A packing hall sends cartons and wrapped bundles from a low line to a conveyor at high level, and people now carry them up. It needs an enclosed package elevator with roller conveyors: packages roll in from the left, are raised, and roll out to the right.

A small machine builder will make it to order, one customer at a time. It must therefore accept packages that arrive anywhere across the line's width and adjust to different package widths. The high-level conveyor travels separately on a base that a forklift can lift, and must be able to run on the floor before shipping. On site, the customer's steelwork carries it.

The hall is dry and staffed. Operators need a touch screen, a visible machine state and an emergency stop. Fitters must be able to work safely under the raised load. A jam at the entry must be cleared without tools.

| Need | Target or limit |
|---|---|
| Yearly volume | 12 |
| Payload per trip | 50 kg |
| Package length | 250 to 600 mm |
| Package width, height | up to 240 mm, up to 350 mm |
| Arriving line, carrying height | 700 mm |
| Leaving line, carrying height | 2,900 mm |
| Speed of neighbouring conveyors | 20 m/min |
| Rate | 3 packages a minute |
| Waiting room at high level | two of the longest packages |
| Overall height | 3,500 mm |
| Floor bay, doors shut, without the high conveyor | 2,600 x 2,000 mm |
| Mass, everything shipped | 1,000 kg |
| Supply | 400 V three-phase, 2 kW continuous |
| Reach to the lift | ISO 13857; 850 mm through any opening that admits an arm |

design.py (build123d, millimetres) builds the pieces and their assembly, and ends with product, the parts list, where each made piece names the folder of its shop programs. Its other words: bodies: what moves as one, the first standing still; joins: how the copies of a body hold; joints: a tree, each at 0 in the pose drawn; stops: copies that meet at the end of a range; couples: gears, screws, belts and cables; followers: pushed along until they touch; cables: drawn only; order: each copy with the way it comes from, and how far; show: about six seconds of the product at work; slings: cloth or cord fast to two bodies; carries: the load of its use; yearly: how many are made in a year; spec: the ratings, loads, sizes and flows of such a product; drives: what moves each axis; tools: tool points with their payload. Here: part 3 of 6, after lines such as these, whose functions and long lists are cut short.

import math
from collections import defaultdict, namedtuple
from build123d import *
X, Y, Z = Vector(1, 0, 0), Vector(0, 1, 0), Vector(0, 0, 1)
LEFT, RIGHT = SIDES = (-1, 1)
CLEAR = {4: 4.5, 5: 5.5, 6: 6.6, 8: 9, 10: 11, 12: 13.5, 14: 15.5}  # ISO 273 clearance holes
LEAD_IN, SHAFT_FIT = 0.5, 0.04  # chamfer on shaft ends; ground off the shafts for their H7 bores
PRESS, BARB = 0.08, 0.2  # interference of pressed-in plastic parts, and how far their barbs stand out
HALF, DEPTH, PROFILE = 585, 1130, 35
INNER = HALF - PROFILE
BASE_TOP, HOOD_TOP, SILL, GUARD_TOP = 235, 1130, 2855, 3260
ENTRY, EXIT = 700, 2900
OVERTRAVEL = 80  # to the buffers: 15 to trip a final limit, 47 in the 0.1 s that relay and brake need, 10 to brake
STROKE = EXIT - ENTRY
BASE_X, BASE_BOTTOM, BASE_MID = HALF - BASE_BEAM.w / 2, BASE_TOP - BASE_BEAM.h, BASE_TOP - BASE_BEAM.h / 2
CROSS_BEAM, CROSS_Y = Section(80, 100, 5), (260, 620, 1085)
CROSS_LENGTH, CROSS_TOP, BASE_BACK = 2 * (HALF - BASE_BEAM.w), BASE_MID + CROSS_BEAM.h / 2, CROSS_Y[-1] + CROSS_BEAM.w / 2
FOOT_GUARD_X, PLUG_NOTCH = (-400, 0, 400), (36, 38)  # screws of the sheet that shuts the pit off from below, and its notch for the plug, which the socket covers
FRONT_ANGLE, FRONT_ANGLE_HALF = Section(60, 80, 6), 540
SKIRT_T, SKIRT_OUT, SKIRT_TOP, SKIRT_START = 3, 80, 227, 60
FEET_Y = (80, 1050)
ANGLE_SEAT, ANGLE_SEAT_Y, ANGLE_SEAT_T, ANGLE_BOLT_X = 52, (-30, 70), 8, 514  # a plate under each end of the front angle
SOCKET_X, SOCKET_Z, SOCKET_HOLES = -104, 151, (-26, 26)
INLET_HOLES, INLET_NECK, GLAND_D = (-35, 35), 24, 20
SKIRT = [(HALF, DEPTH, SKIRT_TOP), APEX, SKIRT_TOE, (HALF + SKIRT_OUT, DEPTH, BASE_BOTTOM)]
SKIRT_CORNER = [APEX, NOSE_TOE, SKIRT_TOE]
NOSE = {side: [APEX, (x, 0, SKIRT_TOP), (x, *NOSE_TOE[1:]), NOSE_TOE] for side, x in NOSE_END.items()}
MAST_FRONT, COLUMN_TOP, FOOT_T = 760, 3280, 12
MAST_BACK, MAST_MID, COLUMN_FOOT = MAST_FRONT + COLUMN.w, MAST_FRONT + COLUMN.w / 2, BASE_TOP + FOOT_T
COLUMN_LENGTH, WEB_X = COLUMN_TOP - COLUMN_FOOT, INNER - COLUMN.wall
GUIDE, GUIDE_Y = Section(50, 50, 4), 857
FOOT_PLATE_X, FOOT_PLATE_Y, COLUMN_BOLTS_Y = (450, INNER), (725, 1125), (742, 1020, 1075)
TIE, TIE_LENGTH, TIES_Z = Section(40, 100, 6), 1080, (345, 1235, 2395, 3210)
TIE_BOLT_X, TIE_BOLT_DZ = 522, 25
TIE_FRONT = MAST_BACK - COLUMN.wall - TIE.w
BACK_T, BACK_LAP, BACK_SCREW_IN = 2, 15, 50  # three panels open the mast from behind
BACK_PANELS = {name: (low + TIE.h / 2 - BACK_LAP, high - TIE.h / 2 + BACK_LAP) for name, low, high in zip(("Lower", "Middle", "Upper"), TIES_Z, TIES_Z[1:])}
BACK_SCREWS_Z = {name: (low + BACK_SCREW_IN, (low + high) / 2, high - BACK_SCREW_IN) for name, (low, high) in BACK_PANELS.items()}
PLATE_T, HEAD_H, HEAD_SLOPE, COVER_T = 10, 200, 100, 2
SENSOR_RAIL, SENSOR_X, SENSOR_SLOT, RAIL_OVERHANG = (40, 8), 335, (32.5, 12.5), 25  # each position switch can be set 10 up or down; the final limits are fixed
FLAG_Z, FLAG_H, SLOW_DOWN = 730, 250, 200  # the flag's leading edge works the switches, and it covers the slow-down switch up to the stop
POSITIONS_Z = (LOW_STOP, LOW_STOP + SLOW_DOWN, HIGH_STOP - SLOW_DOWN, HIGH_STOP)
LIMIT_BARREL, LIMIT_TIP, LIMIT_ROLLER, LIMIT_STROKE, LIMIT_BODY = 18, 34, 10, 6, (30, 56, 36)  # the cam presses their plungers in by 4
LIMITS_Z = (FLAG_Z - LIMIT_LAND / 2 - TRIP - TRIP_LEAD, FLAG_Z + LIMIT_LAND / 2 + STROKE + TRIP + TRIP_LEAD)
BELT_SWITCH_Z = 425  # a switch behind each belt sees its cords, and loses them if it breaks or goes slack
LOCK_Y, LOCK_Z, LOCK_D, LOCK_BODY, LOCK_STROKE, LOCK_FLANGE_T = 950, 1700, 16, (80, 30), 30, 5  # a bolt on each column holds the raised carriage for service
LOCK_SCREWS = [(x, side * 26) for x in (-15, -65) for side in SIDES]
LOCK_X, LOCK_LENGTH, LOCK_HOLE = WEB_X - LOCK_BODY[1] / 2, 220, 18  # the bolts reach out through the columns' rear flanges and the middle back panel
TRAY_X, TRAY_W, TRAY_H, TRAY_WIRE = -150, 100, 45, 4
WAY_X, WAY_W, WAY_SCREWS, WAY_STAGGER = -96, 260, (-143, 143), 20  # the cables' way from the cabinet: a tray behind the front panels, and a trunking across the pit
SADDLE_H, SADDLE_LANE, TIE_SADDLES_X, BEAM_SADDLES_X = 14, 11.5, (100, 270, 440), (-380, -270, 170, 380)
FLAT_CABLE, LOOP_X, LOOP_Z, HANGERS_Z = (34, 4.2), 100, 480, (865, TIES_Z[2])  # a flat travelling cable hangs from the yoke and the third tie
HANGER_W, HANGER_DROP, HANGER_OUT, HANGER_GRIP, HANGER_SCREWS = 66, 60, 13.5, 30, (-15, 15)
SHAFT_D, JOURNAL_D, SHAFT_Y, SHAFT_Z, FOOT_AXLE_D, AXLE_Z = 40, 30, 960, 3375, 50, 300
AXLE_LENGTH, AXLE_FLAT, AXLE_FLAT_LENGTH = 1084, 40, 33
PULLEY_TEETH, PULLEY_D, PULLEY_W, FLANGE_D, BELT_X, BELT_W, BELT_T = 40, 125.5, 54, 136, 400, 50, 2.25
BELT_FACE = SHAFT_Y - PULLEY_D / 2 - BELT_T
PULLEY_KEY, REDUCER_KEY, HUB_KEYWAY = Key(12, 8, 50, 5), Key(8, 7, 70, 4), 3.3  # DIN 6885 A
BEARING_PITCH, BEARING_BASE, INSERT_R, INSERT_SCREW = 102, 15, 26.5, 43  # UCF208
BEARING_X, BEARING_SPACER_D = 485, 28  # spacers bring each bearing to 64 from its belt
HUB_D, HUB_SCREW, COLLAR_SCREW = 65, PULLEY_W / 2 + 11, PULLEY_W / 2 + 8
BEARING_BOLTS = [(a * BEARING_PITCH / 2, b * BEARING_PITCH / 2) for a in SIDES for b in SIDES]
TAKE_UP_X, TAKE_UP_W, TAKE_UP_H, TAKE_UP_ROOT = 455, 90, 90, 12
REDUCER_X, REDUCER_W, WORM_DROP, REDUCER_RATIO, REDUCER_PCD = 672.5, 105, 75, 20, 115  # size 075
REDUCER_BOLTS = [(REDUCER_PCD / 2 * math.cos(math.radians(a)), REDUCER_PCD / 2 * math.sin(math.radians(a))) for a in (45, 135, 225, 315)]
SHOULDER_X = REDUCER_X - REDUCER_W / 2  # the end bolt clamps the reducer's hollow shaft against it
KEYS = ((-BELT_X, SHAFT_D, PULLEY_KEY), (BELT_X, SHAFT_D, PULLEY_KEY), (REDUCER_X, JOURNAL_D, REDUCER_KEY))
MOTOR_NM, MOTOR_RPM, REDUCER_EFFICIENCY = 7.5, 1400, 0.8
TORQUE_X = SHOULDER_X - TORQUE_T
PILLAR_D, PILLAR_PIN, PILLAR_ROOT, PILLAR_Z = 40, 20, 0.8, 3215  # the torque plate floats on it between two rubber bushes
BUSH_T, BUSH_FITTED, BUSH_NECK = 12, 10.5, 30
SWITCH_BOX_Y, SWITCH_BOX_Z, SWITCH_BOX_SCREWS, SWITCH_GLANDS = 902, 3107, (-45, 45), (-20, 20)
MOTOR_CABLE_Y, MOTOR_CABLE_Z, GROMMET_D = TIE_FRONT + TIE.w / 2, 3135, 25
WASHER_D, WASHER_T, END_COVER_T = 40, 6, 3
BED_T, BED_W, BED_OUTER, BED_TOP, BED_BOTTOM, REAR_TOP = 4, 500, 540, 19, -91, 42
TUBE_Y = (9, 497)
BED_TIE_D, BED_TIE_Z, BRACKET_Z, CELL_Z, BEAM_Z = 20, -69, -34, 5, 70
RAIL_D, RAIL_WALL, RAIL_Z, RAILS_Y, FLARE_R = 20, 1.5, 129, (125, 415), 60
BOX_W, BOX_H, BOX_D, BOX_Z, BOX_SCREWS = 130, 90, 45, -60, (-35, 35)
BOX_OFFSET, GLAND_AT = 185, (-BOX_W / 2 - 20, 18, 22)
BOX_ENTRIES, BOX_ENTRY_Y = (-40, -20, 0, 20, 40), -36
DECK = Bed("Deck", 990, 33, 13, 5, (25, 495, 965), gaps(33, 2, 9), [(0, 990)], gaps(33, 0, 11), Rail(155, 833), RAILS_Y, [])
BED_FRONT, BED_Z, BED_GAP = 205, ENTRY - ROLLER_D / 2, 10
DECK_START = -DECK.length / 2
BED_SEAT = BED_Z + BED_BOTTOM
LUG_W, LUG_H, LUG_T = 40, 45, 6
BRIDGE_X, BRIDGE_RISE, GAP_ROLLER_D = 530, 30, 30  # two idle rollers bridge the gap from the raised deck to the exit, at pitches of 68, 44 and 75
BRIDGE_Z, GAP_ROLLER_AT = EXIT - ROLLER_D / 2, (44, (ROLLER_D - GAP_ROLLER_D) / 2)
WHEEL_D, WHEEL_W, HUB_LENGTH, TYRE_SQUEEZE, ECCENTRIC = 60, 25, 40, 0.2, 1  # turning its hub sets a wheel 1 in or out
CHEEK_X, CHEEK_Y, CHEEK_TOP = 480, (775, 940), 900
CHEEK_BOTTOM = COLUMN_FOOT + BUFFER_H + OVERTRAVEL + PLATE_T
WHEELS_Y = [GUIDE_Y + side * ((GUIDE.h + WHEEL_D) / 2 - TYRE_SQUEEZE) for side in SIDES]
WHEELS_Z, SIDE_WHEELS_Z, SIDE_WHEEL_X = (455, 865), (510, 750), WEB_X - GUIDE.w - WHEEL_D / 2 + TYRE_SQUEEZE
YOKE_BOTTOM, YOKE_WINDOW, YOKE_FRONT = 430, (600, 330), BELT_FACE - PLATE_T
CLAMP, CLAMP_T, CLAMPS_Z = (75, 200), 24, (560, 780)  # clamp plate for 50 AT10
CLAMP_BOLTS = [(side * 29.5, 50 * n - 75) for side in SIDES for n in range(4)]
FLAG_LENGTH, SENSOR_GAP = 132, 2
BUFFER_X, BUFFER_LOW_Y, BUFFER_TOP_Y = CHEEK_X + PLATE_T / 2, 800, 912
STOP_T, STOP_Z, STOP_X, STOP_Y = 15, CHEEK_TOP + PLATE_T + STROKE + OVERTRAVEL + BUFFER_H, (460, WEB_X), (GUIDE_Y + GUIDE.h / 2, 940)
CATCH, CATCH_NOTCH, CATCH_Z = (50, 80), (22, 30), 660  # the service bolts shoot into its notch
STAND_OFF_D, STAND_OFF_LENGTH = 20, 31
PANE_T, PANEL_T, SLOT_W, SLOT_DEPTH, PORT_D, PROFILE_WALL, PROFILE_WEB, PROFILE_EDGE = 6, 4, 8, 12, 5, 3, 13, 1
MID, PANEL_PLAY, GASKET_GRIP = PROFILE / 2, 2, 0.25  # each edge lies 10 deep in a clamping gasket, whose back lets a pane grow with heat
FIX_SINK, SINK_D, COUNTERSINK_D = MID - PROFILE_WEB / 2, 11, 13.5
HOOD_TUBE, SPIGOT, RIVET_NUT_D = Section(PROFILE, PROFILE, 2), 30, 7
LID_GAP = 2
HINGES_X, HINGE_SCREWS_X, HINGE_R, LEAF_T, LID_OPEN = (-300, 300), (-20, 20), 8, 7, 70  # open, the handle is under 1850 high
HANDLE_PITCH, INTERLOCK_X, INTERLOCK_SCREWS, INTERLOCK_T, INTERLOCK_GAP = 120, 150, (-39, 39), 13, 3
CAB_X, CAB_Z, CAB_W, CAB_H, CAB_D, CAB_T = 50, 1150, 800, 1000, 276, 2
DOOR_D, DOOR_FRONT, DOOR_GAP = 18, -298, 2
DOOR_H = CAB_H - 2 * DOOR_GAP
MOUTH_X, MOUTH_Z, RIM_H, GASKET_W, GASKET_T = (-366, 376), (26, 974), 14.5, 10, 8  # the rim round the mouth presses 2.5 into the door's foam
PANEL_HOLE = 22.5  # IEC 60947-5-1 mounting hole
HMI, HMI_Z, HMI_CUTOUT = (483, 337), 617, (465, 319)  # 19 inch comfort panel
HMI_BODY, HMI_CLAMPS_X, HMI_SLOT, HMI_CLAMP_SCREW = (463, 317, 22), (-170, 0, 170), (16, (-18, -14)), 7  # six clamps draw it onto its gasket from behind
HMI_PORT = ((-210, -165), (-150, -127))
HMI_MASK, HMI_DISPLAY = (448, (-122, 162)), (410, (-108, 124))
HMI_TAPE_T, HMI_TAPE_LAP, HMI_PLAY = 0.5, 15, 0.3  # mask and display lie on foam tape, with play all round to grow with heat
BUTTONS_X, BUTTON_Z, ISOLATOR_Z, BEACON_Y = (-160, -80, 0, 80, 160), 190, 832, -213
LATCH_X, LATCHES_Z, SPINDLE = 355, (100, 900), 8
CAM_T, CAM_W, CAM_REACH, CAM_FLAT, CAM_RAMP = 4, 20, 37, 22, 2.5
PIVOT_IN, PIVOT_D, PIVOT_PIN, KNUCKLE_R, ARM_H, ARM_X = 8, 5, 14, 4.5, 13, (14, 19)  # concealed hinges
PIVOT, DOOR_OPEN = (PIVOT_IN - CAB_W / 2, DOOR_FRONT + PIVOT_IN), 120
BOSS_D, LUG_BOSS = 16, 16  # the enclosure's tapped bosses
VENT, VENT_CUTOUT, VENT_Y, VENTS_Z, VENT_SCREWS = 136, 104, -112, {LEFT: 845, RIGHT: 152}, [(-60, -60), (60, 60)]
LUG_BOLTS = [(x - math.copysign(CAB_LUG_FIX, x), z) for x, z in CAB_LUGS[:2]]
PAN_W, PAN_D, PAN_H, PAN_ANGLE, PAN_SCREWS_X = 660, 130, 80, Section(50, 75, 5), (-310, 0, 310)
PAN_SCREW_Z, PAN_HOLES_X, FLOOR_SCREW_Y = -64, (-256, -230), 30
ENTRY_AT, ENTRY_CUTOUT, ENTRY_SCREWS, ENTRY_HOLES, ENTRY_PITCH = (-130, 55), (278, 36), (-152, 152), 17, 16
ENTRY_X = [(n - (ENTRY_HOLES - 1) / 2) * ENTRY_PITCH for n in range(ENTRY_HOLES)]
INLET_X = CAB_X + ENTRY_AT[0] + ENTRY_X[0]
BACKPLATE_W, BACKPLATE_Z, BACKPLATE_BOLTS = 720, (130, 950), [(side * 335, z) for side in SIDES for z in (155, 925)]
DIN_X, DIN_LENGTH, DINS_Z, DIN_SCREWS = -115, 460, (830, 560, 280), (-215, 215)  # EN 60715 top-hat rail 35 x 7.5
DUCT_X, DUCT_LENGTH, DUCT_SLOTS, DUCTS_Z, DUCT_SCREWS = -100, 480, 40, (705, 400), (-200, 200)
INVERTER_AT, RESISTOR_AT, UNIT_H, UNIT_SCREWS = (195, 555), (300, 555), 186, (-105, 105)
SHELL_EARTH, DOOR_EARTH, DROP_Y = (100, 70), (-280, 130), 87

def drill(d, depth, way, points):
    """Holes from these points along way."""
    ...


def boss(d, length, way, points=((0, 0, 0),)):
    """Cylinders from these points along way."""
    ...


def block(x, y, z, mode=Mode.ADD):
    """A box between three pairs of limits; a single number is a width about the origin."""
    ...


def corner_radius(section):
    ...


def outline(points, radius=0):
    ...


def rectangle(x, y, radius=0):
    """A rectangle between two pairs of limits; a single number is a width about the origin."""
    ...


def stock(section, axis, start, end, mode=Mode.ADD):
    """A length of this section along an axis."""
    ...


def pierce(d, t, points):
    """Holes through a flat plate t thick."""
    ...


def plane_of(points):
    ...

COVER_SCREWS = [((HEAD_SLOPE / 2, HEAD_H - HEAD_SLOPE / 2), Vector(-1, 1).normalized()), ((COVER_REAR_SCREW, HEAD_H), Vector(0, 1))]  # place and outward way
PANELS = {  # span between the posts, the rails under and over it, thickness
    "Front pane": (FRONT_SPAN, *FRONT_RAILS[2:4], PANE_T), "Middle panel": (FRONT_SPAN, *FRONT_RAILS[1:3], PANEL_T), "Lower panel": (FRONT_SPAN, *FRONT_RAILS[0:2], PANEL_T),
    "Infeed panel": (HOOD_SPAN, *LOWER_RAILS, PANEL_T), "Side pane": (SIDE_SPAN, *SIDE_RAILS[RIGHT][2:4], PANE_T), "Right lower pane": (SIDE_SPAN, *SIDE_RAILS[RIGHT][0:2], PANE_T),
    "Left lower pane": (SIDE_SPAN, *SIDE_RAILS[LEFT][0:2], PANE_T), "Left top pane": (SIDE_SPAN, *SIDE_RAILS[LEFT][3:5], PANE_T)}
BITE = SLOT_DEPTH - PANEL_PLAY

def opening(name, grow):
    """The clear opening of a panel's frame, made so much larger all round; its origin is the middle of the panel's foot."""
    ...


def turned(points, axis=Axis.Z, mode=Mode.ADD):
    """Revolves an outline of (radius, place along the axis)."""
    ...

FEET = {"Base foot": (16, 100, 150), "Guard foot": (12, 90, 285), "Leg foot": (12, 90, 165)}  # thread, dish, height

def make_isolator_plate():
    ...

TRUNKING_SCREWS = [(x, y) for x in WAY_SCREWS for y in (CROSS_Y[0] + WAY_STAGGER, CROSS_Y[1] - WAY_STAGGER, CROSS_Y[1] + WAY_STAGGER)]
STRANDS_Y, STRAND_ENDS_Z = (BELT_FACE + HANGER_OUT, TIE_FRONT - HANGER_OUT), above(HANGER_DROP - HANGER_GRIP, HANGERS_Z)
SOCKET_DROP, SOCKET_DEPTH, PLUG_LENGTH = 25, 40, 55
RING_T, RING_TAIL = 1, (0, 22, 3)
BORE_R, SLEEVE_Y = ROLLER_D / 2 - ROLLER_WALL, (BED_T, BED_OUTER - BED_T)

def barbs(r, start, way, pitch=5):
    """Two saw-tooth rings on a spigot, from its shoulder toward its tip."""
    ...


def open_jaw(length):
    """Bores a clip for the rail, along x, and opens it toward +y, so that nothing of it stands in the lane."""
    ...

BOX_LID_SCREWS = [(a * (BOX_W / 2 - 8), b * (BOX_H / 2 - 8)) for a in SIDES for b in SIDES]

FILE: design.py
def make_junction_box():
    """The membranes that seal its rear entries round the cables are left out"""
    with BuildPart() as piece:
        stock(rectangle(BOX_W, BOX_H, 8), "Z", 0, BOX_D)
        boss(22, 20, X, [GLAND_AT])
        stock(rectangle(BOX_W - 5, BOX_H - 5, 6), "Z", 3, BOX_D, Mode.SUBTRACT)
        boss(12, BOX_D, Z, [(x, y, 0) for x, y in BOX_LID_SCREWS])
        drill(4, 14, -Z, [(x, y, BOX_D) for x, y in BOX_LID_SCREWS])
        drill(7, 26, X, [GLAND_AT])
        pierce(9, 3, [(x, BOX_ENTRY_Y) for x in BOX_ENTRIES])
        pierce(CLEAR[4], 3, [(x, 0) for x in BOX_SCREWS])
    return piece.part


def make_junction_lid():
    with BuildPart() as piece:
        stock(rectangle(BOX_W, BOX_H, 8), "Z", 0, 12)
        fillet(piece.faces().sort_by(Axis.Z)[-1].edges(), 2)
        stock(rectangle(BOX_W - 32, BOX_H - 6, 4), "Z", 0, 9, Mode.SUBTRACT)
        pierce(CLEAR[4], 12, BOX_LID_SCREWS)
        drill(8, 6, -Z, [(x, y, 12) for x, y in BOX_LID_SCREWS])
    return piece.part


def make_driver_card():
    with BuildPart() as piece:
        block(92, 60, (0, 5))
        block(46, 26, (5, 16))
        for y in (-22, 22):  # plugs for supply and signals, and for the motor
            block(60, (y - 5, y + 5), (5, 20))
        boss(10, 18, Z, [(38, 18, 5)])
        pierce(CLEAR[4], 5, [(x, 0) for x in BOX_SCREWS])
    return piece.part


def make_photocell(beam):
    """On a bracket that holds it this far above the rollers' axes."""
    rise = beam - CELL_Z
    with BuildPart() as piece:
        block(24, (-10, rise + 20), (0, 2))
        block(20, (rise - 22, rise + 20), (2, 32))
        boss(12, 2, -Z, [(0, rise, 0)])
        pierce(CLEAR[4], 2, [(0, 0)])
    return piece.part


def make_reflector(w):
    with BuildPart() as piece:
        block(24, (-8, 30), (0, 2))
        stock(Pos(0, 50) * rectangle(w, 60, 4), "Z", 0, 7)
        pierce(CLEAR[4], 2, [(0, 0)])
    return piece.part


def make_rail_reflector():
    """The photocell of the line's next conveyor looks at it."""
    with BuildPart() as piece:
        boss(RAIL_D + 6, 20, X, [(-10, 0, 0)])
        block(72, (-13, -6), (10, 52))
        block(20, (-13, 0), (0, 14))
        open_jaw(72)
    return piece.part


ZONE_SENSOR_W, ZONE_SENSOR_H = 24, 42


def make_zone_sensor():
    """It sits on the exit bed's last tie and looks up between the rollers"""
    with BuildPart() as piece:
        boss(BED_TIE_D + 8, ZONE_SENSOR_W, Y, [(0, -ZONE_SENSOR_W / 2, 0)])
        block(20, ZONE_SENSOR_W, (0, ZONE_SENSOR_H))
        boss(12, 2, Z, [(0, 0, ZONE_SENSOR_H)])
        drill(BED_TIE_D, ZONE_SENSOR_W, Y, [(0, -ZONE_SENSOR_W / 2, 0)])
    return piece.part


def make_gap_roller():
    r, (front, back) = GAP_ROLLER_D / 2, TUBE_Y
    with BuildPart() as piece:
        turned([(5.05, front), (r, front), (r, back), (5.05, back), (5.05, back - 3.95), (8.05, back - 3.95), (8.05, back - 12), (r - 1.5, back - 12),
                (r - 1.5, front + 12), (8.05, front + 12), (8.05, front + 3.95), (5.05, front + 3.95)], Axis.Y)
    return piece.part


def make_gap_axle():
    (start, end), (front, back) = SLEEVE_Y, TUBE_Y
    with BuildPart() as piece:
        boss(10, end - start, Y, [(0, start, 0)])
        boss(16, 8, Y, [(0, front + 4, 0), (0, back - 12, 0)])  # the bearings
        drill(6, 15, Y, [(0, start, 0), (0, end - 15, 0)])
    return piece.part


# ================================================================ Bought parts of the guards


def make_post_cap():
    r = (PORT_D + PRESS) / 2
    with BuildPart() as piece:
        stock(rectangle(PROFILE, PROFILE, 2), "Z", 0, 3)
        turned([(0, 0), (r, 0), *barbs(r, 0, -1, 3), (r, -9), (r - 0.5, -10), (0, -10)])
    return piece.part


def make_hole_cap():
    r = (SINK_D + PRESS) / 2
    with BuildPart() as piece:
        turned([(0, 2), (4, 1.8), (7, 0.6), (7, 0), (r, 0), (r, -PROFILE_WALL), (r + BARB, -PROFILE_WALL), (r - 0.5, -PROFILE_WALL - 2), (0, -PROFILE_WALL - 2)])
    return piece.part


def make_gasket(name):
    """A channel of rubber round a panel's edge, mitred at the corners; its lips are squeezed in the slot."""
    t = PANELS[name][3]
    lip = (SLOT_W - t) / 2 + GASKET_GRIP
    with BuildPart() as piece:
        stock(opening(name, SLOT_DEPTH), "Z", -lip, t + lip)
        stock(opening(name, 0), "Z", -lip, t + lip, Mode.SUBTRACT)
        stock(opening(name, BITE), "Z", 0, t, Mode.SUBTRACT)
    return piece.part


def corner_joint(axes):
    """A cube with a ribbed spigot for a square tube toward each of these axes."""
    inside, radius = PROFILE - 2 * HOOD_TUBE.wall + PRESS, corner_radius(HOOD_TUBE) - HOOD_TUBE.wall
    with BuildPart() as piece:
        Box(PROFILE, PROFILE, PROFILE)
        chamfer(piece.edges(), 1)
        for axis in axes:
            stock(rectangle(inside, inside, radius), axis, MID, MID + SPIGOT)
            for s in (8, 18):
                stock(rectangle(inside + 2 * BARB, inside + 2 * BARB, radius + BARB), axis, MID + s, MID + s + 1)
    return piece.part


def make_elbow():
    return corner_joint("XZ")


def make_corner():
    return corner_joint("XYZ")


def hinge_leaf(side, knuckles):
    top = LEAF_T - HINGE_R
    for x in knuckles:
        boss(2 * HINGE_R, x[1] - x[0], X, [(x[0], 0, 0)])
        block(x, (0, side * (HINGE_R + 2)), (-HINGE_R, top))
    block(80, (side * (HINGE_R + 0.5), side * 32), (-HINGE_R, top))
    drill(CLEAR[5], LEAF_T, Z, [(x, side * (MID + LID_GAP / 2), -HINGE_R) for x in HINGE_SCREWS_X])


def make_fixed_leaf():
    """Two lugs stop the open lid."""
    lug = Rot(Z=-LID_OPEN) * rectangle((-14, -4), (LEAF_T - HINGE_R, 8))
    with BuildPart() as piece:
        hinge_leaf(1, [(-40, -16), (16, 40)])
        boss(8, 32, X, [(-16, 0, 0)])
        for start in (-40, 30):
            stock(lug, "X", start, start + 10)
        block(30, (30, 60), (-HINGE_R, LEAF_T - HINGE_R))
        block(30, (48, 60), (-28, -HINGE_R))
        boss(28, 120, X, [(-60, 56, -28)])
    return piece.part


def make_lid_leaf():
    with BuildPart() as piece:
        hinge_leaf(-1, [(-15.95, 15.95)])
        drill(8, 32, X, [(-16, 0, 0)])
    return piece.part


def make_handle():
    half = HANDLE_PITCH / 2
    with BuildPart() as piece:
        with BuildLine() as path:
            FilletPolyline((-half, 0), (-half, -36), (half, -36), (half, 0), radius=18)
        with BuildSketch(Plane.XZ):
            with Locations((-half, 0)):
                Circle(10)
        sweep(path=path.wire())
        drill(6, 17, -Y, [(side * half, 0, 0) for side in SIDES])
    return piece.part


def make_interlock():
    """Its mate lies toward +y."""
    face = MID - INTERLOCK_GAP / 2
    with BuildPart() as piece:
        stock(rectangle(88, (face - 25, face), 3), "Z", 0, INTERLOCK_T)
        pierce(CLEAR[5], INTERLOCK_T, [(x, 0) for x in INTERLOCK_SCREWS])
    return piece.part


# ================================================================ Bought parts of the cabinet; z points out of the sheet that carries them


def mouth(grow, radius):
    """The cabinet's mouth, made so much larger all round, in x and z."""
    (left, right), (low, high) = MOUTH_X, MOUTH_Z
    return rectangle((left - grow, right + grow), (low - grow, high + grow), radius)


ARMS_Z = (DOOR_GAP + CAB_T + 0.5, CAB_H - DOOR_GAP - CAB_T - ARM_H)
FLOOR_SCREWS = [(x, CAB_T - PAN_D + FLOOR_SCREW_Y) for x in PAN_SCREWS_X]


def hinge_arm():
    """A gooseneck about the pivot; the edge of the fully open door comes to rest on its back."""
    back = Vector(CAB_T - PIVOT_IN, DOOR_D - PIVOT_IN).rotate(Axis.Z, -DOOR_OPEN).Y
    with BuildSketch(mode=Mode.PRIVATE) as sketch:
        Circle(KNUCKLE_R)
        add([rectangle((0, ARM_X[1]), (-KNUCKLE_R + 0.5, back)), rectangle(ARM_X, (back, -CAB_D - PIVOT[1]))])
        Circle(PIVOT_D / 2, mode=Mode.SUBTRACT)
    return sketch.sketch


def make_cabinet_shell():
    t, half = CAB_T, CAB_W / 2
    with BuildPart() as piece:
        stock(rectangle(CAB_W, (-CAB_D, 0), 2 * t), "Z", 0, CAB_H)
        stock(rectangle(CAB_W - 2 * t, (t - CAB_D, -t), t), "Z", t, CAB_H - t, Mode.SUBTRACT)
        extrude(Plane.XZ.offset(CAB_D) * mouth(t, 8), RIM_H, dir=-Y)
        extrude(Plane.XZ.offset(CAB_D - t) * mouth(0, 6), RIM_H + t, dir=-Y, mode=Mode.SUBTRACT)
        for z in ARMS_Z:
            stock(Pos(PIVOT) * hinge_arm(), "Z", z, z + ARM_H)
        studs, lugs = [(x, -t, z) for x, z in (*BACKPLATE_BOLTS, SHELL_EARTH)], [(x, 0, z) for x, z in LUG_BOLTS]
        boss(BOSS_D, STAND_OFF_LENGTH, -Y, studs)
        drill(8, STAND_OFF_LENGTH, -Y, studs)
        boss(BOSS_D, LUG_BOSS + t, -Y, lugs)
        drill(8, LUG_BOSS, -Y, lugs)
        for side, z in VENTS_Z.items():
            stock(Pos(VENT_Y, z) * rectangle(VENT_CUTOUT, VENT_CUTOUT, 2), "X", side * half - t, side * half + t, Mode.SUBTRACT)
            drill(CLEAR[4], t, -side * X, [(side * half, VENT_Y + side * a, z + b) for a, b in VENT_SCREWS])
        stock(Pos(ENTRY_AT[1], ENTRY_AT[0]) * rectangle(*ENTRY_CUTOUT[::-1], 2), "Y", -t, 0, Mode.SUBTRACT)
        drill(CLEAR[5], t, -Y, [(ENTRY_AT[0] + dx, 0, ENTRY_AT[1]) for dx in ENTRY_SCREWS])
        drill(PANEL_HOLE, t, -Z, [(0, BEACON_Y, CAB_H)])
        pierce(CLEAR[5], t, FLOOR_SCREWS)
    return piece.part


def make_door():
    """Its origin is on its face, level with the cabinet's underside."""
    t, stud = CAB_T, [(*DOOR_EARTH, -CAB_T)]
    with BuildPart() as piece:
        block(CAB_W, (DOOR_GAP, DOOR_GAP + DOOR_H), (-DOOR_D, 0))
        fillet(piece.edges().group_by(Axis.Z)[-1] + piece.edges().filter_by(Axis.Z), t)
        block(CAB_W - 2 * t, (DOOR_GAP + t, DOOR_GAP + DOOR_H - t), (-DOOR_D, -t), Mode.SUBTRACT)
        boss(BOSS_D, STAND_OFF_LENGTH, -Z, stud)
        drill(8, STAND_OFF_LENGTH, -Z, stud)
        drill(PIVOT_D + 0.2, CAB_H, Y, [(PIVOT[0], 0, -PIVOT_IN)])
        stock(Pos(0, HMI_Z) * rectangle(*HMI_CUTOUT, 1), "Z", -t, 0, Mode.SUBTRACT)
        drill(PANEL_HOLE, t, -Z, [(x, BUTTON_Z, 0) for x in BUTTONS_X] + [(0, ISOLATOR_Z, 0)] + [(LATCH_X, z, 0) for z in LATCHES_Z])
    return piece.part


def make_hinge_pin():
    """Its origin is the face of the arm that it is driven into."""
    r, head = (PIVOT_D + PRESS) / 2, CAB_T + 1
    with BuildPart() as piece:
        turned([(0, head + 1), (4.5, head + 1), (4.5, head), (r, head), (r, head + LEAD_IN - PIVOT_PIN), (r - LEAD_IN, head - PIVOT_PIN), (0, head - PIVOT_PIN)])
    return piece.part


def threaded_neck(length=12):
    boss(22, length, -Z)


def hmi_seal():
    (w, h), (inner_w, inner_h) = HMI, HMI_CUTOUT
    with BuildSketch(mode=Mode.PRIVATE) as sketch:
        RectangleRounded(w - 6, h - 6, 3)
        Rectangle(inner_w + 2, inner_h + 2, mode=Mode.SUBTRACT)
    return sketch.sketch

def hmi_field(field, grow):
    """The outline of the mask or the display, made so much larger all round."""
    w, (low, high) = field
    return rectangle(w + 2 * grow, (low - grow, high + grow))


def make_hmi_housing():
    (w, h, depth), (slot, slot_z) = HMI_BODY, HMI_SLOT
    with BuildPart() as piece:
        stock(rectangle(*HMI, 4), "Z", 0, 7)
        chamfer(piece.faces().sort_by(Axis.Z)[-1].edges(), 1.5)
        block(w, h, (-depth, 0))
        block(330, 220, (-70, -depth))
        stock(hmi_field(HMI_MASK, HMI_PLAY), "Z", 5 - HMI_TAPE_T, 7, Mode.SUBTRACT)
        block(*HMI_PORT, (5, 7), Mode.SUBTRACT)
        stock(hmi_seal(), "Z", 0, 1.5, Mode.SUBTRACT)
        for x in HMI_CLAMPS_X:
            for side in SIDES:
                block((x - slot / 2, x + slot / 2), (side * (h / 2 - 5), side * h / 2), slot_z, Mode.SUBTRACT)
    return piece.part


def make_hmi_gasket():
    with BuildPart() as piece:
        stock(hmi_seal(), "Z", -0.6, 1.5)
    return piece.part


def make_hmi_port_cover():
    with BuildPart() as piece:
        stock(rectangle(*HMI_PORT, 2), "Z", 5, 7.5)
    return piece.part


def make_hmi_clamp():
    """Its tongue lies in a slot of the panel's body, whose edge is at y = 0; its screw bears on the door."""
    w, (low, high) = HMI_SLOT
    with BuildPart() as piece:
        block(w, (-5, 0), (low, high))
        block(w, (0, 12), (low - 2, high + 2))
        drill(4, 30, -Z, [(0, HMI_CLAMP_SCREW, 0)])
    return piece.part


def make_hmi_tape():
    """A frame of double-sided acrylic foam tape under the mask and the display's rim"""
    with BuildPart() as piece:
        stock(hmi_field(HMI_MASK, 0), "Z", 5 - HMI_TAPE_T, 5)
        stock(hmi_field(HMI_DISPLAY, -HMI_TAPE_LAP), "Z", 5 - HMI_TAPE_T, 5, Mode.SUBTRACT)
    return piece.part


def make_hmi_mask():
    with BuildPart() as piece:
        block(*HMI_MASK, (5, 7))
        block(*HMI_DISPLAY, (5, 7), Mode.SUBTRACT)
    return piece.part


def make_hmi_display():
    with BuildPart() as piece:
        block(*HMI_DISPLAY, (5, 6.5))
    return piece.part


def make_legend_holder():
    with BuildPart() as piece:
        stock(rectangle(31, (-17, 36), 3), "Z", 0, 2)
        block(27, (18, 34), (2, 3))
        pierce(PANEL_HOLE, 2, [(0, 0)])
    return piece.part


def make_push_button():
    with BuildPart() as piece:
        turned([(0, 0), (14.5, 0), (14.5, 9), (12, 10), (12, 9), (11, 9), (11, 11), (0, 12)])
        threaded_neck(14)
    return piece.part


def make_key_selector():
    with BuildPart() as piece:
        turned([(0, 0), (14.5, 0), (14.5, 10), (10, 20), (0, 20)])
        block(3, 22, (20, 44))
        threaded_neck(14)
    return piece.part


def make_stop_collar():
    with BuildPart() as piece:
        boss(62, 2, Z)
        pierce(PANEL_HOLE, 2, [(0, 0)])
    return piece.part


def make_stop_button():
    with BuildPart() as piece:
        turned([(0, 0), (14.5, 0), (14.5, 12), (11, 14), (11, 24), (20, 26), (20, 33), (15, 38), (0, 40)])
        threaded_neck(14)
    return piece.part


def switch_body(w, h, depth):
    """Screws onto a 22 mm neck from behind the door."""
    with BuildPart() as piece:
        boss(30, 14, Z)
        block(w, h, (14, depth))
        drill(22, 14, Z, [(0, 0, 0)])
    return piece.part


def make_contact_block():
    return switch_body(30, 42, 46)


def make_main_switch():
    return switch_body(54, 70, 75)


def make_main_switch_plate():
    with BuildPart() as piece:
        add(make_isolator_plate())
        threaded_neck()
    return piece.part


def make_beacon_base():
    with BuildPart() as piece:
        turned([(0, 0), (24, 0), (24, 8), (17, 16), (17, 22), (30, 34), (35, 58), (35, 127), (0, 127)])
        threaded_neck()
    return piece.part


def make_lens():
    with BuildPart() as piece:
        boss(70, 53, Z)
        chamfer(piece.edges().filter_by(GeomType.CIRCLE), 1.5)
        drill(62, 45, Z, [(0, 0, 4)])
    return piece.part


def make_beacon_cap():
    with BuildPart() as piece:
        turned([(0, 0), (35, 0), (35, 6), (30, 9), (0, 10)])
    return piece.part


def make_latch_housing():
    with BuildPart() as piece:
        stock(rectangle(32, 48, 3), "Z", 0, 6)
        threaded_neck(20)
        drill(12.1, 26, -Z, [(0, 0, 6)])
        drill(18.1, 4.1, -Z, [(0, 0, 6)])
    return piece.part


CAM_SEAT = -CAB_D + CAB_T - DOOR_FRONT  # from the door's face to the back of the shell's lip


def make_latch_spindle():
    with BuildPart() as piece:
        boss(18, 4, -Z, [(0, 0, 6)])
        boss(12, CAM_SEAT + 2, -Z, [(0, 0, 2)])
        boss(16, CAM_SEAT - 20.1, -Z, [(0, 0, -20.1)])
        block(SPINDLE, SPINDLE, (-CAM_SEAT - CAM_T + 0.3, -CAM_SEAT))
        block(3, 12, (3, 6), Mode.SUBTRACT)
        drill(5, 12, Z, [(0, 0, -CAM_SEAT - CAM_T)])
    return piece.part


def make_latch_cam():
    """The cone round its tip draws the door onto the gasket over 40 degrees of the key's turn."""
    with BuildPart() as piece:
        turned([(0, 0), (CAM_REACH, 0), (CAM_REACH, CAM_T - CAM_RAMP), (CAM_FLAT, CAM_T), (0, CAM_T)])
        stock(rectangle((-CAM_W / 2, 2 * CAM_REACH), CAM_W, 6), "Z", 0, CAM_T, Mode.INTERSECT)
        block(SPINDLE + 0.2, SPINDLE + 0.2, (0, CAM_T), Mode.SUBTRACT)
    return piece.part


def make_door_gasket():
    with BuildPart() as piece:
        stock(mouth((CAB_T + GASKET_W) / 2, 12), "Z", -GASKET_T, 0)
        stock(mouth((CAB_T - GASKET_W) / 2, 2), "Z", -GASKET_T, 0, Mode.SUBTRACT)
    return piece.part


def vent(depth):
    with BuildPart() as piece:
        stock(rectangle(VENT, VENT, 5), "Z", 0, 16)
        block(VENT_CUTOUT - 2, VENT_CUTOUT - 2, (-depth, 0))
        drill(VENT_CUTOUT - 10, depth + 10, -Z, [(0, 0, 10)])
        with BuildSketch(Plane.XY.offset(10)):
            with GridLocations(37, 11, 3, 10):
                Rectangle(33, 6)
        extrude(amount=6, mode=Mode.SUBTRACT)
        drill(4, 10, Z, [(x, y, 0) for x, y in VENT_SCREWS])
    return piece.part


def make_outlet_filter():
    return vent(18)


def make_filter_fan():
    with BuildPart() as piece:
        add(vent(55))
        boss(40, 25, Z, [(0, 0, -55)])
        block(VENT_CUTOUT - 4, 6, (-55, -51))
    return piece.part


def make_cable_entry():
    with BuildPart() as piece:
        stock(rectangle(ENTRY_CUTOUT[0] + 44, ENTRY_CUTOUT[1] + 18, 5), "Z", 0, 14)
        pierce(13, 14, [(x, 0) for x in ENTRY_X])
        drill(5, 12, Z, [(x, 0, 0) for x in ENTRY_SCREWS])
    return piece.part


def make_din_rail():
    with BuildPart() as piece:
        half = [(12.5, 1), (12.5, 7.5), (17.5, 7.5), (17.5, 6.5), (13.5, 6.5), (13.5, 0)]
        stock(outline(half + [(-y, z) for y, z in half[::-1]]), "X", -DIN_LENGTH / 2, DIN_LENGTH / 2)
        pierce(CLEAR[4], 1, [(x, 0) for x in DIN_SCREWS])
    return piece.part


MODULES = {  # row, middle, width, height, depth, ways
    "Breaker": (0, -175, 54, 90, 72, 3), "Power supply": (0, -100, 70, 125, 125, 4), "Controller": (0, 15, 130, 100, 78, 14), "Input module": (0, 120, 70, 100, 78, 8),
    "Fuse module": (0, 185, 45, 90, 72, 4), "Safety relay": (1, -165, 45, 100, 115, 4), "Contactor": (1, -95, 45, 80, 90, 4), "Second contactor": (1, -40, 45, 80, 90, 4), "Brake relay": (1, 30, 23, 80, 75, 2),
    "Roller relay": (1, 70, 23, 80, 75, 2), "Supply block": (2, -155, 44, 70, 55, 5), "Terminal row": (2, 25, 310, 60, 48, 25)}


def make_module(name):
    """A unit with a row of terminals above and below. It snaps on the top-hat rail from the front; its clip is drawn as a closed slot"""
    w, h, depth, ways = MODULES[name][2:]
    with BuildPart() as piece:
        block(w, h, (4, 0.7 * depth))
        block(w, 0.55 * h, (4, depth))
        block(w, 27.2, (4, 7.5), Mode.SUBTRACT)
        block(w, 35, (6.5, 7.5), Mode.SUBTRACT)
        drill(4.5, 5, -Z, [((n + 0.5) * w / ways - w / 2, k * 0.39 * h, 0.7 * depth) for n in range(ways) for k in SIDES])
    return piece.part


def make_duct():
    with BuildPart() as piece:
        block(DUCT_LENGTH, 40, (0, 60))
        block(DUCT_LENGTH, 36, (2, 60), Mode.SUBTRACT)
        with BuildSketch(Plane.XZ):
            with Locations((0, 38)), GridLocations(DUCT_SLOTS, 0, DUCT_LENGTH // DUCT_SLOTS, 1):
                Rectangle(14, 44)
        extrude(amount=20, both=True, mode=Mode.SUBTRACT)
        pierce(CLEAR[4], 2, [(x, 0) for x in DUCT_SCREWS])
    return piece.part


def finned_unit(w, depth, fins):
    with BuildPart() as piece:
        block(w, 230, (0, 3))
        block(w, UNIT_H, (0, depth))
        for n in range(fins):
            x = (n + 0.5) * w / fins - w / 2
            block((x - 3, x + 3), UNIT_H - 20, (8, 45), Mode.SUBTRACT)
        pierce(CLEAR[4], 3, [(0, y) for y in UNIT_SCREWS])
    return piece.part


def make_inverter():
    with BuildPart() as piece:
        add(finned_unit(75, 160, 6))
        block(55, (10, 80), (160, 165))
    return piece.part


def make_braking_resistor():
    return finned_unit(50, 55, 4)


def make_plaque(w, h, t):
    with BuildPart() as piece:
        stock(rectangle(w, h, 3), "Z", 0, t)
    return piece.part


def make_rating_plate(w, h):
    with BuildPart() as piece:
        add(make_plaque(w, h, 0.5))
        boss(5, 1.5, Z, [(a * (w / 2 - 6), b * (h / 2 - 6), 0) for a in SIDES for b in SIDES])  # rivet heads; it is stuck on
    return piece.part


def make_lockout_tag():
    with BuildPart() as piece:
        stock(outline([(-27, -100), (27, -100), (27, -28), (14, 0), (-14, 0), (-27, -28)], 4), "Z", 0, 1)
    return piece.part


# ================================================================ Where each copy goes, what holds it, and the order of assembly
# Screws with a short grip come with a locking patch; the others in metal are set with medium-strength thread lock, but none that passes through plastic.

places, bodies = defaultdict(list), defaultdict(list, frame=[])
joins, joints, couples, followers, drives, stops = [], [], [], [], [], []
FRAME = Location()


def facing(point, out, x=None):
    """The place of a piece whose z points out of a face."""
    return Location(Plane(Vector(*point), x_dir=x or (Y if abs(out.X) > 0.9 else X), z_dir=out))


def turned_way(frame, way):
    return (frame * Pos(way)).position - frame.position


def put(piece, at, body="frame"):
    places[piece].append(at)
    bodies[body].append(name := f"{piece}-{len(places[piece])}")
    return name


def step(copies, way=None, travel=100, frame=FRAME):
    copies = [copies] if isinstance(copies, str) else list(copies)
    return {"put": copies} if way is None else {"put": copies, "from": [round(v, 5) for v in turned_way(frame, way)], "travel": travel}


def by_way(placing, *moves):
    """A step whose pieces come by several straight moves, given from their place outward."""
    return {"put": placing["put"], "path": [list(move) for move in moves]}


def group(name, steps, way=None, travel=100, frame=FRAME):
    return [{"group": name, "steps": steps}, step("@" + name, way, travel, frame)]


def fit(piece, out, points, body="frame", frame=FRAME, travel=None):
    """Screws or nuts that bear on these points, as one step."""
    travel = travel or int(piece.partition("x")[2] or 20) + 5
    return step([put(piece, frame * facing(p, out), body) for p in points], out, travel, frame)


def join(kind, first, *others):
    joins.extend([first, other, kind] for other in others)


def hinge(name, on, at, axis, **more):
    joints.append({"name": name, "type": "hinge", "on": on, "moves": name, "at": [round(v, 3) for v in at], "axis": [round(v, 5) for v in axis], **more})


def slider(name, at, axis, stroke, **more):
    joints.append({"name": name, "type": "slide", "on": "frame", "moves": name, "at": list(at), "axis": list(axis), "range": [0, stroke], **more})


def hand(side):
    return "Left" if side == LEFT else "Right"


def lay(points, side):
    """The place of a sloped plate; on the left it lies turned over."""
    plane = plane_of([(side * x, y, z) for x, y, z in points])
    return Location(plane if side == RIGHT else plane.offset(-SKIRT_T))


def flat(point, side, t):
    """The place of a level plate whose x points outward; on the left it lies turned over."""
    x, y, z = point
    return facing((side * x, y, z + t * (side == LEFT)), side * Z, side * X)


def edgewise(side, x, y, z):
    """The place of a 10 mm plate across x, from x outward."""
    return facing((x if side == RIGHT else -x - PLATE_T, y, z), X)


def feet(kind, points, seat, travel=60):
    """Levelling feet with their lock nuts, screwed in from below."""
    size = FEET[kind][0]
    return [step([put(kind, Pos(x, y, 0)) for x, y in points]), fit(f"Nut M{size}", -Z, [(x, y, seat) for x, y in points]) | {"from": [0, 0, 1], "travel": travel}]


def earth(at, body="frame"):
    """A ring terminal under a lock washer and a bolt of its own."""
    return [step(put("Ring terminal", at, body), Z, 20, at), fit("Lock washer", Z, [(0, 0, RING_T)], body, at), fit("Bolt M8x16", Z, [(0, 0, 2 * RING_T)], body, at)]


def bed_socket(x, y, z, mate):
    return [by_way(step(put("Bed socket", facing((x, y, z), Y, -X))), 12 * Z, 60 * Y), fit("Button screw M5x12", Y, [(x + dx, y + 6, z) for dx in SOCKET_HOLES], travel=50),
            fit(mate, -Z, [(x, y + SOCKET_DEPTH / 2, z - SOCKET_DROP)], travel=40)]


def saddles(out, points):
    return [fit("Cable saddle", out, points), fit("Button screw M5x20", out, [Vector(*p) + out * SADDLE_H for p in points])]


def build_base():
    beams = {side: put("Base beam", Pos(side * BASE_X, 0, BASE_MID)) for side in SIDES}
    cross = [put(piece, Pos(-CROSS_LENGTH / 2, y, BASE_MID)) for piece, y in zip(("Cross beam", "Cross beam", "Rear beam"), CROSS_Y)]
    angle = put("Front angle", Pos(0, 0, BASE_BOTTOM) * Rot(Z=180))
    bar = put("Slot bar", Pos(0, 0, BASE_BOTTOM + FRONT_ANGLE.h))
    join("weld", angle, bar)
    steps = [step(beams.values()), step(cross, Z, 150), step(angle, -Y), step(bar, -Y)]
    for side, beam in beams.items():
        skirt, nose, corner = put("Skirt", lay(SKIRT, side)), put(hand(side) + " nose", lay(NOSE[side], side)), put("Skirt corner", lay(SKIRT_CORNER, side))
        hole = (side * ANGLE_BOLT_X, -FRONT_ANGLE.w / 2, BASE_BOTTOM - ANGLE_SEAT_T)
        seat = put("Angle seat", Pos(hole))
        join("weld", beam, *cross, angle, skirt, nose, seat)
        join("weld", corner, skirt, nose)
        join("weld", nose, angle)
        steps += [step(seat, -Z), fit("Bolt M8x25", -Z, [hole]), step(skirt, side * X), step(nose, -Y), step(corner, (side * X - Y).normalized())]
    under = BASE_MID - CROSS_BEAM.h / 2
    steps += [step(put("Foot guard", Pos(0, 0, under)), -Z, 50), fit("Button screw M5x8", -Z, [(x, y, under - BACK_T) for x in FOOT_GUARD_X for y in CROSS_Y], travel=30)]
    steps += group("base feet", feet("Base foot", [(side * BASE_X, y) for side in SIDES for y in FEET_Y], BASE_BOTTOM), -Z, 60)
    return steps + [step(put("Supply inlet", facing((INLET_X, BASE_BACK, BASE_MID), Y)), Y, 60), fit("Button screw M5x12", Y, [(INLET_X + dx, BASE_BACK + 6, BASE_MID) for dx in INLET_HOLES], travel=70),
                    fit("Supply gland", -Y, [(INLET_X, BASE_BACK - CROSS_BEAM.w, BASE_MID)]),
                    *bed_socket(SOCKET_X, 0, SOCKET_Z, "Bed plug"),
                    step(put("Trunking", Pos(WAY_X, 0, CROSS_TOP)), Z, 50), fit("Button screw M6x10", Z, [(WAY_X + x, y, CROSS_TOP + 2) for x, y in TRUNKING_SCREWS])]


def build_column(side):
    column = put(hand(side) + " column", Pos(side * INNER, MAST_MID, COLUMN_FOOT) * Rot(Z=90 * side))
    foot = put("Column foot", flat((BASE_X, SHAFT_Y, BASE_TOP), side, FOOT_T))
    guide = put("Guide tube", Pos(side * (WEB_X - GUIDE.w / 2), GUIDE_Y, COLUMN_FOOT))
    head = put(hand(side) + " head plate", edgewise(side, INNER - PLATE_T, MAST_FRONT, COLUMN_TOP))
    stop = put("Stop plate", flat((BUFFER_X, BUFFER_TOP_Y, STOP_Z), side, STOP_T))
    fork = put("Take-up plate", edgewise(side, TAKE_UP_X, SHAFT_Y, COLUMN_FOOT))
    join("weld", column, guide, foot, head, stop)
    join("weld", foot, fork)
    low, high = put("Buffer", Pos(side * BUFFER_X, BUFFER_LOW_Y, COLUMN_FOOT)), put("Buffer", facing((side * BUFFER_X, BUFFER_TOP_Y, STOP_Z), -Z))
    steps = [step(column), step(guide, -side * X), step(foot, -Z), step(head, Z), step(stop, -side * X), step(fork, Z)]
    if side == RIGHT:
        steps.append(step(pillar := put("Pillar", facing((INNER, SHAFT_Y, PILLAR_Z), X)), X))
        join("weld", column, pillar)
    return steps + [step(low, Z, 20), step(high, -Z, 20)]


def guide_wheel(hole, out, guide):
    """Its eccentric hub stands in the middle of its setting."""
    name, at = f"guide wheel {len(places['Guide wheel']) + 1}", facing(Vector(*hole) - Z * ECCENTRIC, out, Z.cross(out))
    wheel, hub = put("Guide wheel", at, name), put("Wheel hub", at, "carriage")
    hinge(name, "carriage", at.position + out * (HUB_LENGTH - 1 - WHEEL_W / 2), out)
    couples.append({"follows": name, "drive": "lift", "between": [wheel, guide], "friction": True})
    return [wheel, hub]


def build_carriage():
    joints.append({"name": "lift", "type": "slide", "on": "frame", "moves": "carriage", "at": [0, GUIDE_Y, ENTRY], "axis": [0, 0, 1], "range": [-OVERTRAVEL, STROKE + OVERTRAVEL]})
    yoke = put("Yoke", facing((0, BELT_FACE, YOKE_BOTTOM), -Y), "carriage")
    steps, wheels = [step(yoke)], []
    for side in SIDES:
        cheek = put("Cheek", edgewise(side, CHEEK_X, CHEEK_Y[0], CHEEK_BOTTOM), "carriage")
        flag = put("Flag" if side == RIGHT else "Limit cam", edgewise(side, SENSOR_X - PLATE_T / 2, BELT_FACE, FLAG_Z), "carriage")
        x = side * (DECK.ties[-1] + DECK_START)
        lugs = [put("Bed lug", facing((x, y, BED_SEAT), -Y), "carriage") for y in (BED_FRONT, BED_FRONT + BED_OUTER + LUG_T)]
        low, high = (put("Strike pad", Pos(side * BUFFER_X, y, z), "carriage") for y, z in ((BUFFER_LOW_Y, CHEEK_BOTTOM - PLATE_T), (BUFFER_TOP_Y, CHEEK_TOP)))
        catch = put("Catch", facing((side * (CHEEK_X + PLATE_T), CHEEK_Y[1] - PLATE_T * (side == LEFT), CATCH_Z), -side * Y, side * X), "carriage")
        join("weld", yoke, cheek, flag)
        join("weld", cheek, *lugs, low, high, catch)
        steps += [step(cheek, side * X), step(flag, Y), step(lugs, Z), step(low, -Z), step(high, Z), step(catch, side * X)]
        guide = f"Guide tube-{1 + (side == RIGHT)}"
        main = [(side * (CHEEK_X + PLATE_T), y, z) for y in WHEELS_Y for z in WHEELS_Z]
        cross = [(side * SIDE_WHEEL_X, YOKE_FRONT, z) for z in SIDE_WHEELS_Z]
        wheels += [step([c for p in main for c in guide_wheel(p, side * X, guide)], side * X, 50),
                   fit("Bolt M10x25", -side * X, [(x - side * PLATE_T, y, z) for x, y, z in main], "carriage", travel=60),
                   step([c for p in cross for c in guide_wheel(p, -Y, guide)], -side * X, 80),
                   fit("Bolt M10x25", Y, [(x, y + PLATE_T, z) for x, y, z in cross], "carriage")]
    stops.extend([{"joint": "lift", "at": -OVERTRAVEL, "between": ["Strike pad-1", "Buffer-1"]}, {"joint": "lift", "at": STROKE + OVERTRAVEL, "between": ["Strike pad-2", "Buffer-2"]}])
    return steps + wheels


def build_head_shaft():
    axis, r = Pos(0, SHAFT_Y, SHAFT_Z), (SHAFT_D - SHAFT_FIT) / 2
    hinge("head shaft", "frame", axis.position, X)
    shaft = put("Head shaft", axis, "head shaft")
    keys = [put("Key" if key is PULLEY_KEY else "Reducer key", axis * Pos(x, 0, d / 2 - key.depth), "head shaft") for x, d, key in KEYS]
    steps, fixing = [step(shaft), step(keys[:2], Z, 20)], []
    for side in SIDES:
        hub = axis * Pos(side * BELT_X, 0, 0) * Rot(Z=180 * (side == RIGHT))
        seat = facing((side * BEARING_X, SHAFT_Y, SHAFT_Z), -side * X, Y)
        pulley, housing, insert = put("Drive pulley", hub, "head shaft"), put("Bearing housing", seat), put("Bearing insert", seat, "head shaft")
        steps += [step(pulley, side * X, 400), fit("Set screw M8x12", Y, [(HUB_SCREW, r + 12, 0)], "head shaft", hub),
                  step([housing, insert], side * X, 300), fit("Set screw M8x8", X, [(r + 8, 0, INSERT_SCREW)], "head shaft", seat)]
        for way in (-Y, Y):
            holes = [Vector(side * BEARING_X, SHAFT_Y + a, SHAFT_Z + b) for a, b in BEARING_BOLTS if a * way.Y > 0]
            fixing += [step([put("Bearing spacer", facing(hole, side * X)) for hole in holes], way, 200),
                       fit("Bolt M14x100", side * X, [hole + side * X * (INNER - BEARING_X) for hole in holes]),
                       by_way(fit("Nut M14", -side * X, [hole - side * X * BEARING_BASE for hole in holes]), -side * 21 * X, 300 * way)]
    return group("head shaft", steps + [step(keys[2], Z, 20)], Z, 250) + fixing


def build_foot_axle():
    axle = put("Foot axle", Pos(0, SHAFT_Y, AXLE_Z))
    steps = [step(axle)]
    for side in SIDES:
        name, at = hand(side).lower() + " idler", Pos(side * BELT_X, SHAFT_Y, AXLE_Z)
        idler, hub = put("Idler pulley", at, name), put("Idler hub", at)
        hinge(name, "frame", at.position, X)
        steps += [step([idler, hub], side * X, 200), fit("Set screw M6x6", Y, [(side * BELT_X + COLLAR_SCREW, SHAFT_Y + (FOOT_AXLE_D - SHAFT_FIT) / 2 + 6, AXLE_Z)])]
    return steps


def fit_jack_screws():
    """They draw the foot axle down and so tension the belts; their lock nuts are reached from behind, under the lowest tie."""
    nuts = [by_way(fit("Nut M10", -Z, [(side * BASE_X, SHAFT_Y, AXLE_Z - AXLE_FLAT / 2)]), -8 * Z, 260 * Y - side * 150 * X) for side in SIDES]
    return nuts + [fit("Bolt M10x90", Z, [(side * BASE_X, SHAFT_Y, AXLE_Z + AXLE_FLAT / 2) for side in SIDES], travel=COLUMN_TOP)]


def fit_service_bolts():
    """The steps of their bodies, and those of the bolts, which are pushed in from behind through the closed back panel."""
    steps, bolts = [], []
    for side in SIDES:
        name, at = hand(side).lower() + " service bolt", facing((side * WEB_X, LOCK_Y, LOCK_Z), -side * X, -Y)
        unit = [put("Lock body", at), put("Lock bolt", at, name)]
        slider(name, (at * Pos(0, 0, LOCK_BODY[1] / 2)).position, -Y, LOCK_STROKE, after={"lift": LOCK_Z - CATCH_Z}, holds_by=unit)
        steps += [step(unit[0], -side * X, 80), fit("Button screw M6x10", Z, [(a, b, LOCK_FLANGE_T) for a, b in LOCK_SCREWS], frame=at, travel=100)]
        bolts.append(step(unit[1], Y, LOCK_LENGTH + 20))
    return steps, bolts


def build_belts():
    belts = [put("Lift belt", facing((side * BELT_X, SHAFT_Y, AXLE_Z), X, Z)) for side in SIDES]
    seats = [(side * BELT_X, z) for side in SIDES for z in CLAMPS_Z]
    clamps = [put("Belt clamp", facing((x, BELT_FACE, z), Y), "carriage") for x, z in seats]
    couples.append({"follows": "head shaft", "drive": "lift", "ratio": -360 / (10 * PULLEY_TEETH), "between": ["Drive pulley-2", clamps[2]], "belt": belts[1]})
    for n, side in enumerate(SIDES):
        couples.append({"follows": hand(side).lower() + " idler", "drive": "head shaft", "between": [f"Idler pulley-{n + 1}", f"Drive pulley-{n + 1}"], "belt": belts[n]})
    bolts = [by_way(fit("Bolt M8x35", Y, [(side * BELT_X + a, BELT_FACE + CLAMP_T, z + b) for z in CLAMPS_Z for a, b in CLAMP_BOLTS], "carriage"), 40 * Y, 830 * Z, -side * 150 * X, 400 * Y) for side in SIDES]
    return [{"put": belts, "in_place": "threaded"}, step(clamps, Y, 30), *bolts]


def build_gearmotor():
    case, worm = Pos(REDUCER_X, SHAFT_Y, SHAFT_Z), Pos(REDUCER_X, SHAFT_Y, SHAFT_Z - WORM_DROP)
    unit = [put("Reducer case", case), put("Worm wheel", case, "head shaft"), put("Motor rotor", worm, "lift rotor"), *(put(name, worm) for name in ("Motor stator", "Motor brake", "Fan cover"))]
    hinge("lift rotor", "frame", worm.position, Y)
    couples.append({"follows": "lift rotor", "drive": "head shaft", "ratio": REDUCER_RATIO, "between": ["Motor rotor-1", "Worm wheel-1"], "unit": True})
    pitch_radius = 10 * PULLEY_TEETH / (2 * math.pi) / 1000
    force = round(MOTOR_NM * REDUCER_RATIO * REDUCER_EFFICIENCY / pitch_radius, -1)
    drives.append({"joint": "lift", "by": ["Motor stator-1", "Motor rotor-1"], "rated": force, "peak": 1.5 * force, "speed": round(MOTOR_RPM / 60 / REDUCER_RATIO * 10 * PULLEY_TEETH), "brake": True})
    switch = facing((SHOULDER_X, SWITCH_BOX_Y, SWITCH_BOX_Z), X)
    isolator = [put("Local isolator", switch), put("Isolator plate", switch * Pos(0, 0, 36)), put("Isolator knob", switch * Pos(0, 0, 46))]
    steps = [step(unit), step(put("Torque plate", facing((TORQUE_X, SHAFT_Y, SHAFT_Z), X)), -X),
             fit("Button screw M8x20", -X, [(TORQUE_X, SHAFT_Y + a, SHAFT_Z + b) for a, b in REDUCER_BOLTS]), step(isolator, X),
             fit("Button screw M6x20", -X, [(TORQUE_X, SWITCH_BOX_Y, SWITCH_BOX_Z + dz) for dz in SWITCH_BOX_SCREWS])]
    end = REDUCER_X + REDUCER_W / 2
    steps = [step(put("Torque bush", facing((TORQUE_X, SHAFT_Y, PILLAR_Z), -X)), X, 50), *group("gearmotor", steps, X, 200), fit("Torque bush", X, [(SHOULDER_X, SHAFT_Y, PILLAR_Z)])]
    for x, z, body in ((SHOULDER_X + BUSH_FITTED, PILLAR_Z, "frame"), (end, SHAFT_Z, "head shaft")):
        steps += [fit("Shaft washer", X, [(x, SHAFT_Y, z)], body), fit("Bolt M10x25", X, [(x + WASHER_T, SHAFT_Y, z)], body)]
    return steps + [fit("End cover", X, [(end, SHAFT_Y, SHAFT_Z)]), fit("Button screw M8x12", X, [(end + END_COVER_T, SHAFT_Y + a, SHAFT_Z + b) for a, b in REDUCER_BOLTS])]


BELT_BACK = SHAFT_Y + PULLEY_D / 2 + BELT_T
PROXIMITY = {side: [(side * BELT_X, BELT_BACK + SENSOR_GAP, BELT_SWITCH_Z)] for side in SIDES}  # their sensing faces
PROXIMITY[RIGHT] += [(SENSOR_X, BELT_FACE + FLAG_LENGTH + SENSOR_GAP, z) for z in POSITIONS_Z]


def final_limits():
    steps = []
    for name, z in zip(("lower limit", "upper limit"), LIMITS_Z):
        at = facing((-SENSOR_X, TIE_FRONT, z), -Y)
        switch, plunger = put("Limit switch", at), put("Limit plunger", at, name)
        slider(name, at.position, Y, LIMIT_STROKE)
        followers.append({"joint": name, "between": [plunger, "Limit cam-1"], "toward": -1})
        steps += [step([switch, plunger], Y, 60), fit("Sensor nut", Z, [(0, 0, SENSOR_RAIL[1])], frame=at, travel=40)]
    return steps


def build_sensor_rails():
    face, steps = TIE_FRONT - SENSOR_RAIL[1], []
    for side, piece in ((LEFT, "Limit rail"), (RIGHT, "Position rail")):
        rail = [step(put(piece, facing((side * SENSOR_X, TIE_FRONT, TIES_Z[0]), -Y, Z))), step([put("Proximity switch", facing(p, -Y)) for p in PROXIMITY[side]], Y, 60),
                *(fit("Sensor nut", way, [(x, y, z) for x, _, z in PROXIMITY[side]], travel=40) for way, y in ((Y, TIE_FRONT), (-Y, face)))]
        if side == LEFT:
            rail += final_limits()
        steps += group(piece.lower(), rail, -Y, 600) + [fit("Cap screw M6x16", -Y, [(side * SENSOR_X, face, z) for z in TIES_Z])]
    return steps


def build_mast():
    columns = {side: build_column(side) for side in SIDES}
    bolts = {side: [fit("Bolt M8x20", Z, [(side * BASE_X, COLUMN_BOLTS_Y[0], COLUMN_FOOT)], travel=COLUMN_TOP),
                    by_way(fit("Bolt M8x20", Z, [(side * BASE_X, y, COLUMN_FOOT) for y in COLUMN_BOLTS_Y[1:]]), 22 * Z, -side * 60 * X, 300 * Y)] for side in SIDES}
    tie_bolts = {side: fit("Bolt M6x12", Y, [(side * TIE_BOLT_X, MAST_BACK, z + k * TIE_BOLT_DZ) for z in TIES_Z for k in SIDES]) for side in SIDES}
    ties = [put("Top tie" if z == TIES_Z[-1] else "Mast tie", Pos(0, TIE_FRONT + TIE.w / 2, z)) for z in TIES_Z]
    carriage, (axle, placing), sensors = build_carriage(), group("foot axle", build_foot_axle()), build_sensor_rails()
    steps = [*group("left column", columns[LEFT], Z), *bolts[LEFT], step(ties, X, 100), tie_bolts[LEFT], *sensors, *group("carriage", carriage, X, 1200), axle, by_way(placing, 20 * Z, 1200 * X),
             *group("right column", columns[RIGHT], X, 150), *bolts[RIGHT], tie_bolts[RIGHT],
             step(put("Cable tray", Pos(TRAY_X, TIE_FRONT, TIES_Z[0])), Z, COLUMN_TOP), fit("Button screw M6x10", -Y, [(TRAY_X, TIE_FRONT - 2, z) for z in TIES_Z])]
    steps += saddles(-Z, [(x, MOTOR_CABLE_Y, TIES_Z[-1] - TIE.h / 2) for x in TIE_SADDLES_X])
    lock_bodies, lock_bolts = fit_service_bolts()
    steps += fit_jack_screws() + lock_bodies + build_head_shaft() + build_belts() + build_gearmotor()
    for way, y, z, body in zip((Y, -Y), (BELT_FACE, TIE_FRONT), HANGERS_Z, ("carriage", "frame")):
        steps += [step(put("Cable hanger", facing((LOOP_X, y, z), way, -way.Y * X), body), way, 400), fit("Button screw M6x12", way, [(LOOP_X + dx, y + 4 * way.Y, z) for dx in HANGER_SCREWS], body)]
    join("clamp", loop := put("Travelling cable", Pos(LOOP_X, sum(STRANDS_Y) / 2, LOOP_Z)), "Cable hanger-2")
    steps += [{"put": [loop], "in_place": "threaded"}, fit("Grommet", X, [(WEB_X, MOTOR_CABLE_Y, MOTOR_CABLE_Z)]),
              step([put(name + " back panel", facing((0, MAST_BACK + BACK_T, low), -Y)) for name, (low, _) in BACK_PANELS.items()], Y),
              fit("Button screw M6x10", Y, [(side * TIE_BOLT_X, MAST_BACK + BACK_T, z) for side in SIDES for heights in BACK_SCREWS_Z.values() for z in heights]),
              *lock_bolts, step(put("Head cover", Pos(0, MAST_FRONT, COLUMN_TOP)), Z, 250)]
    for (a, b), out in COVER_SCREWS:
        way = Vector(0, out.X, out.Y)
        steps.append(fit("Bolt M5x12", way, [Vector(side * (INNER - PLATE_T / 2), MAST_FRONT + a, COLUMN_TOP + b) + way * COVER_T for side in SIDES]))
    return steps


BRIDGE = Pos(BRIDGE_X, BED_FRONT, BRIDGE_Z)
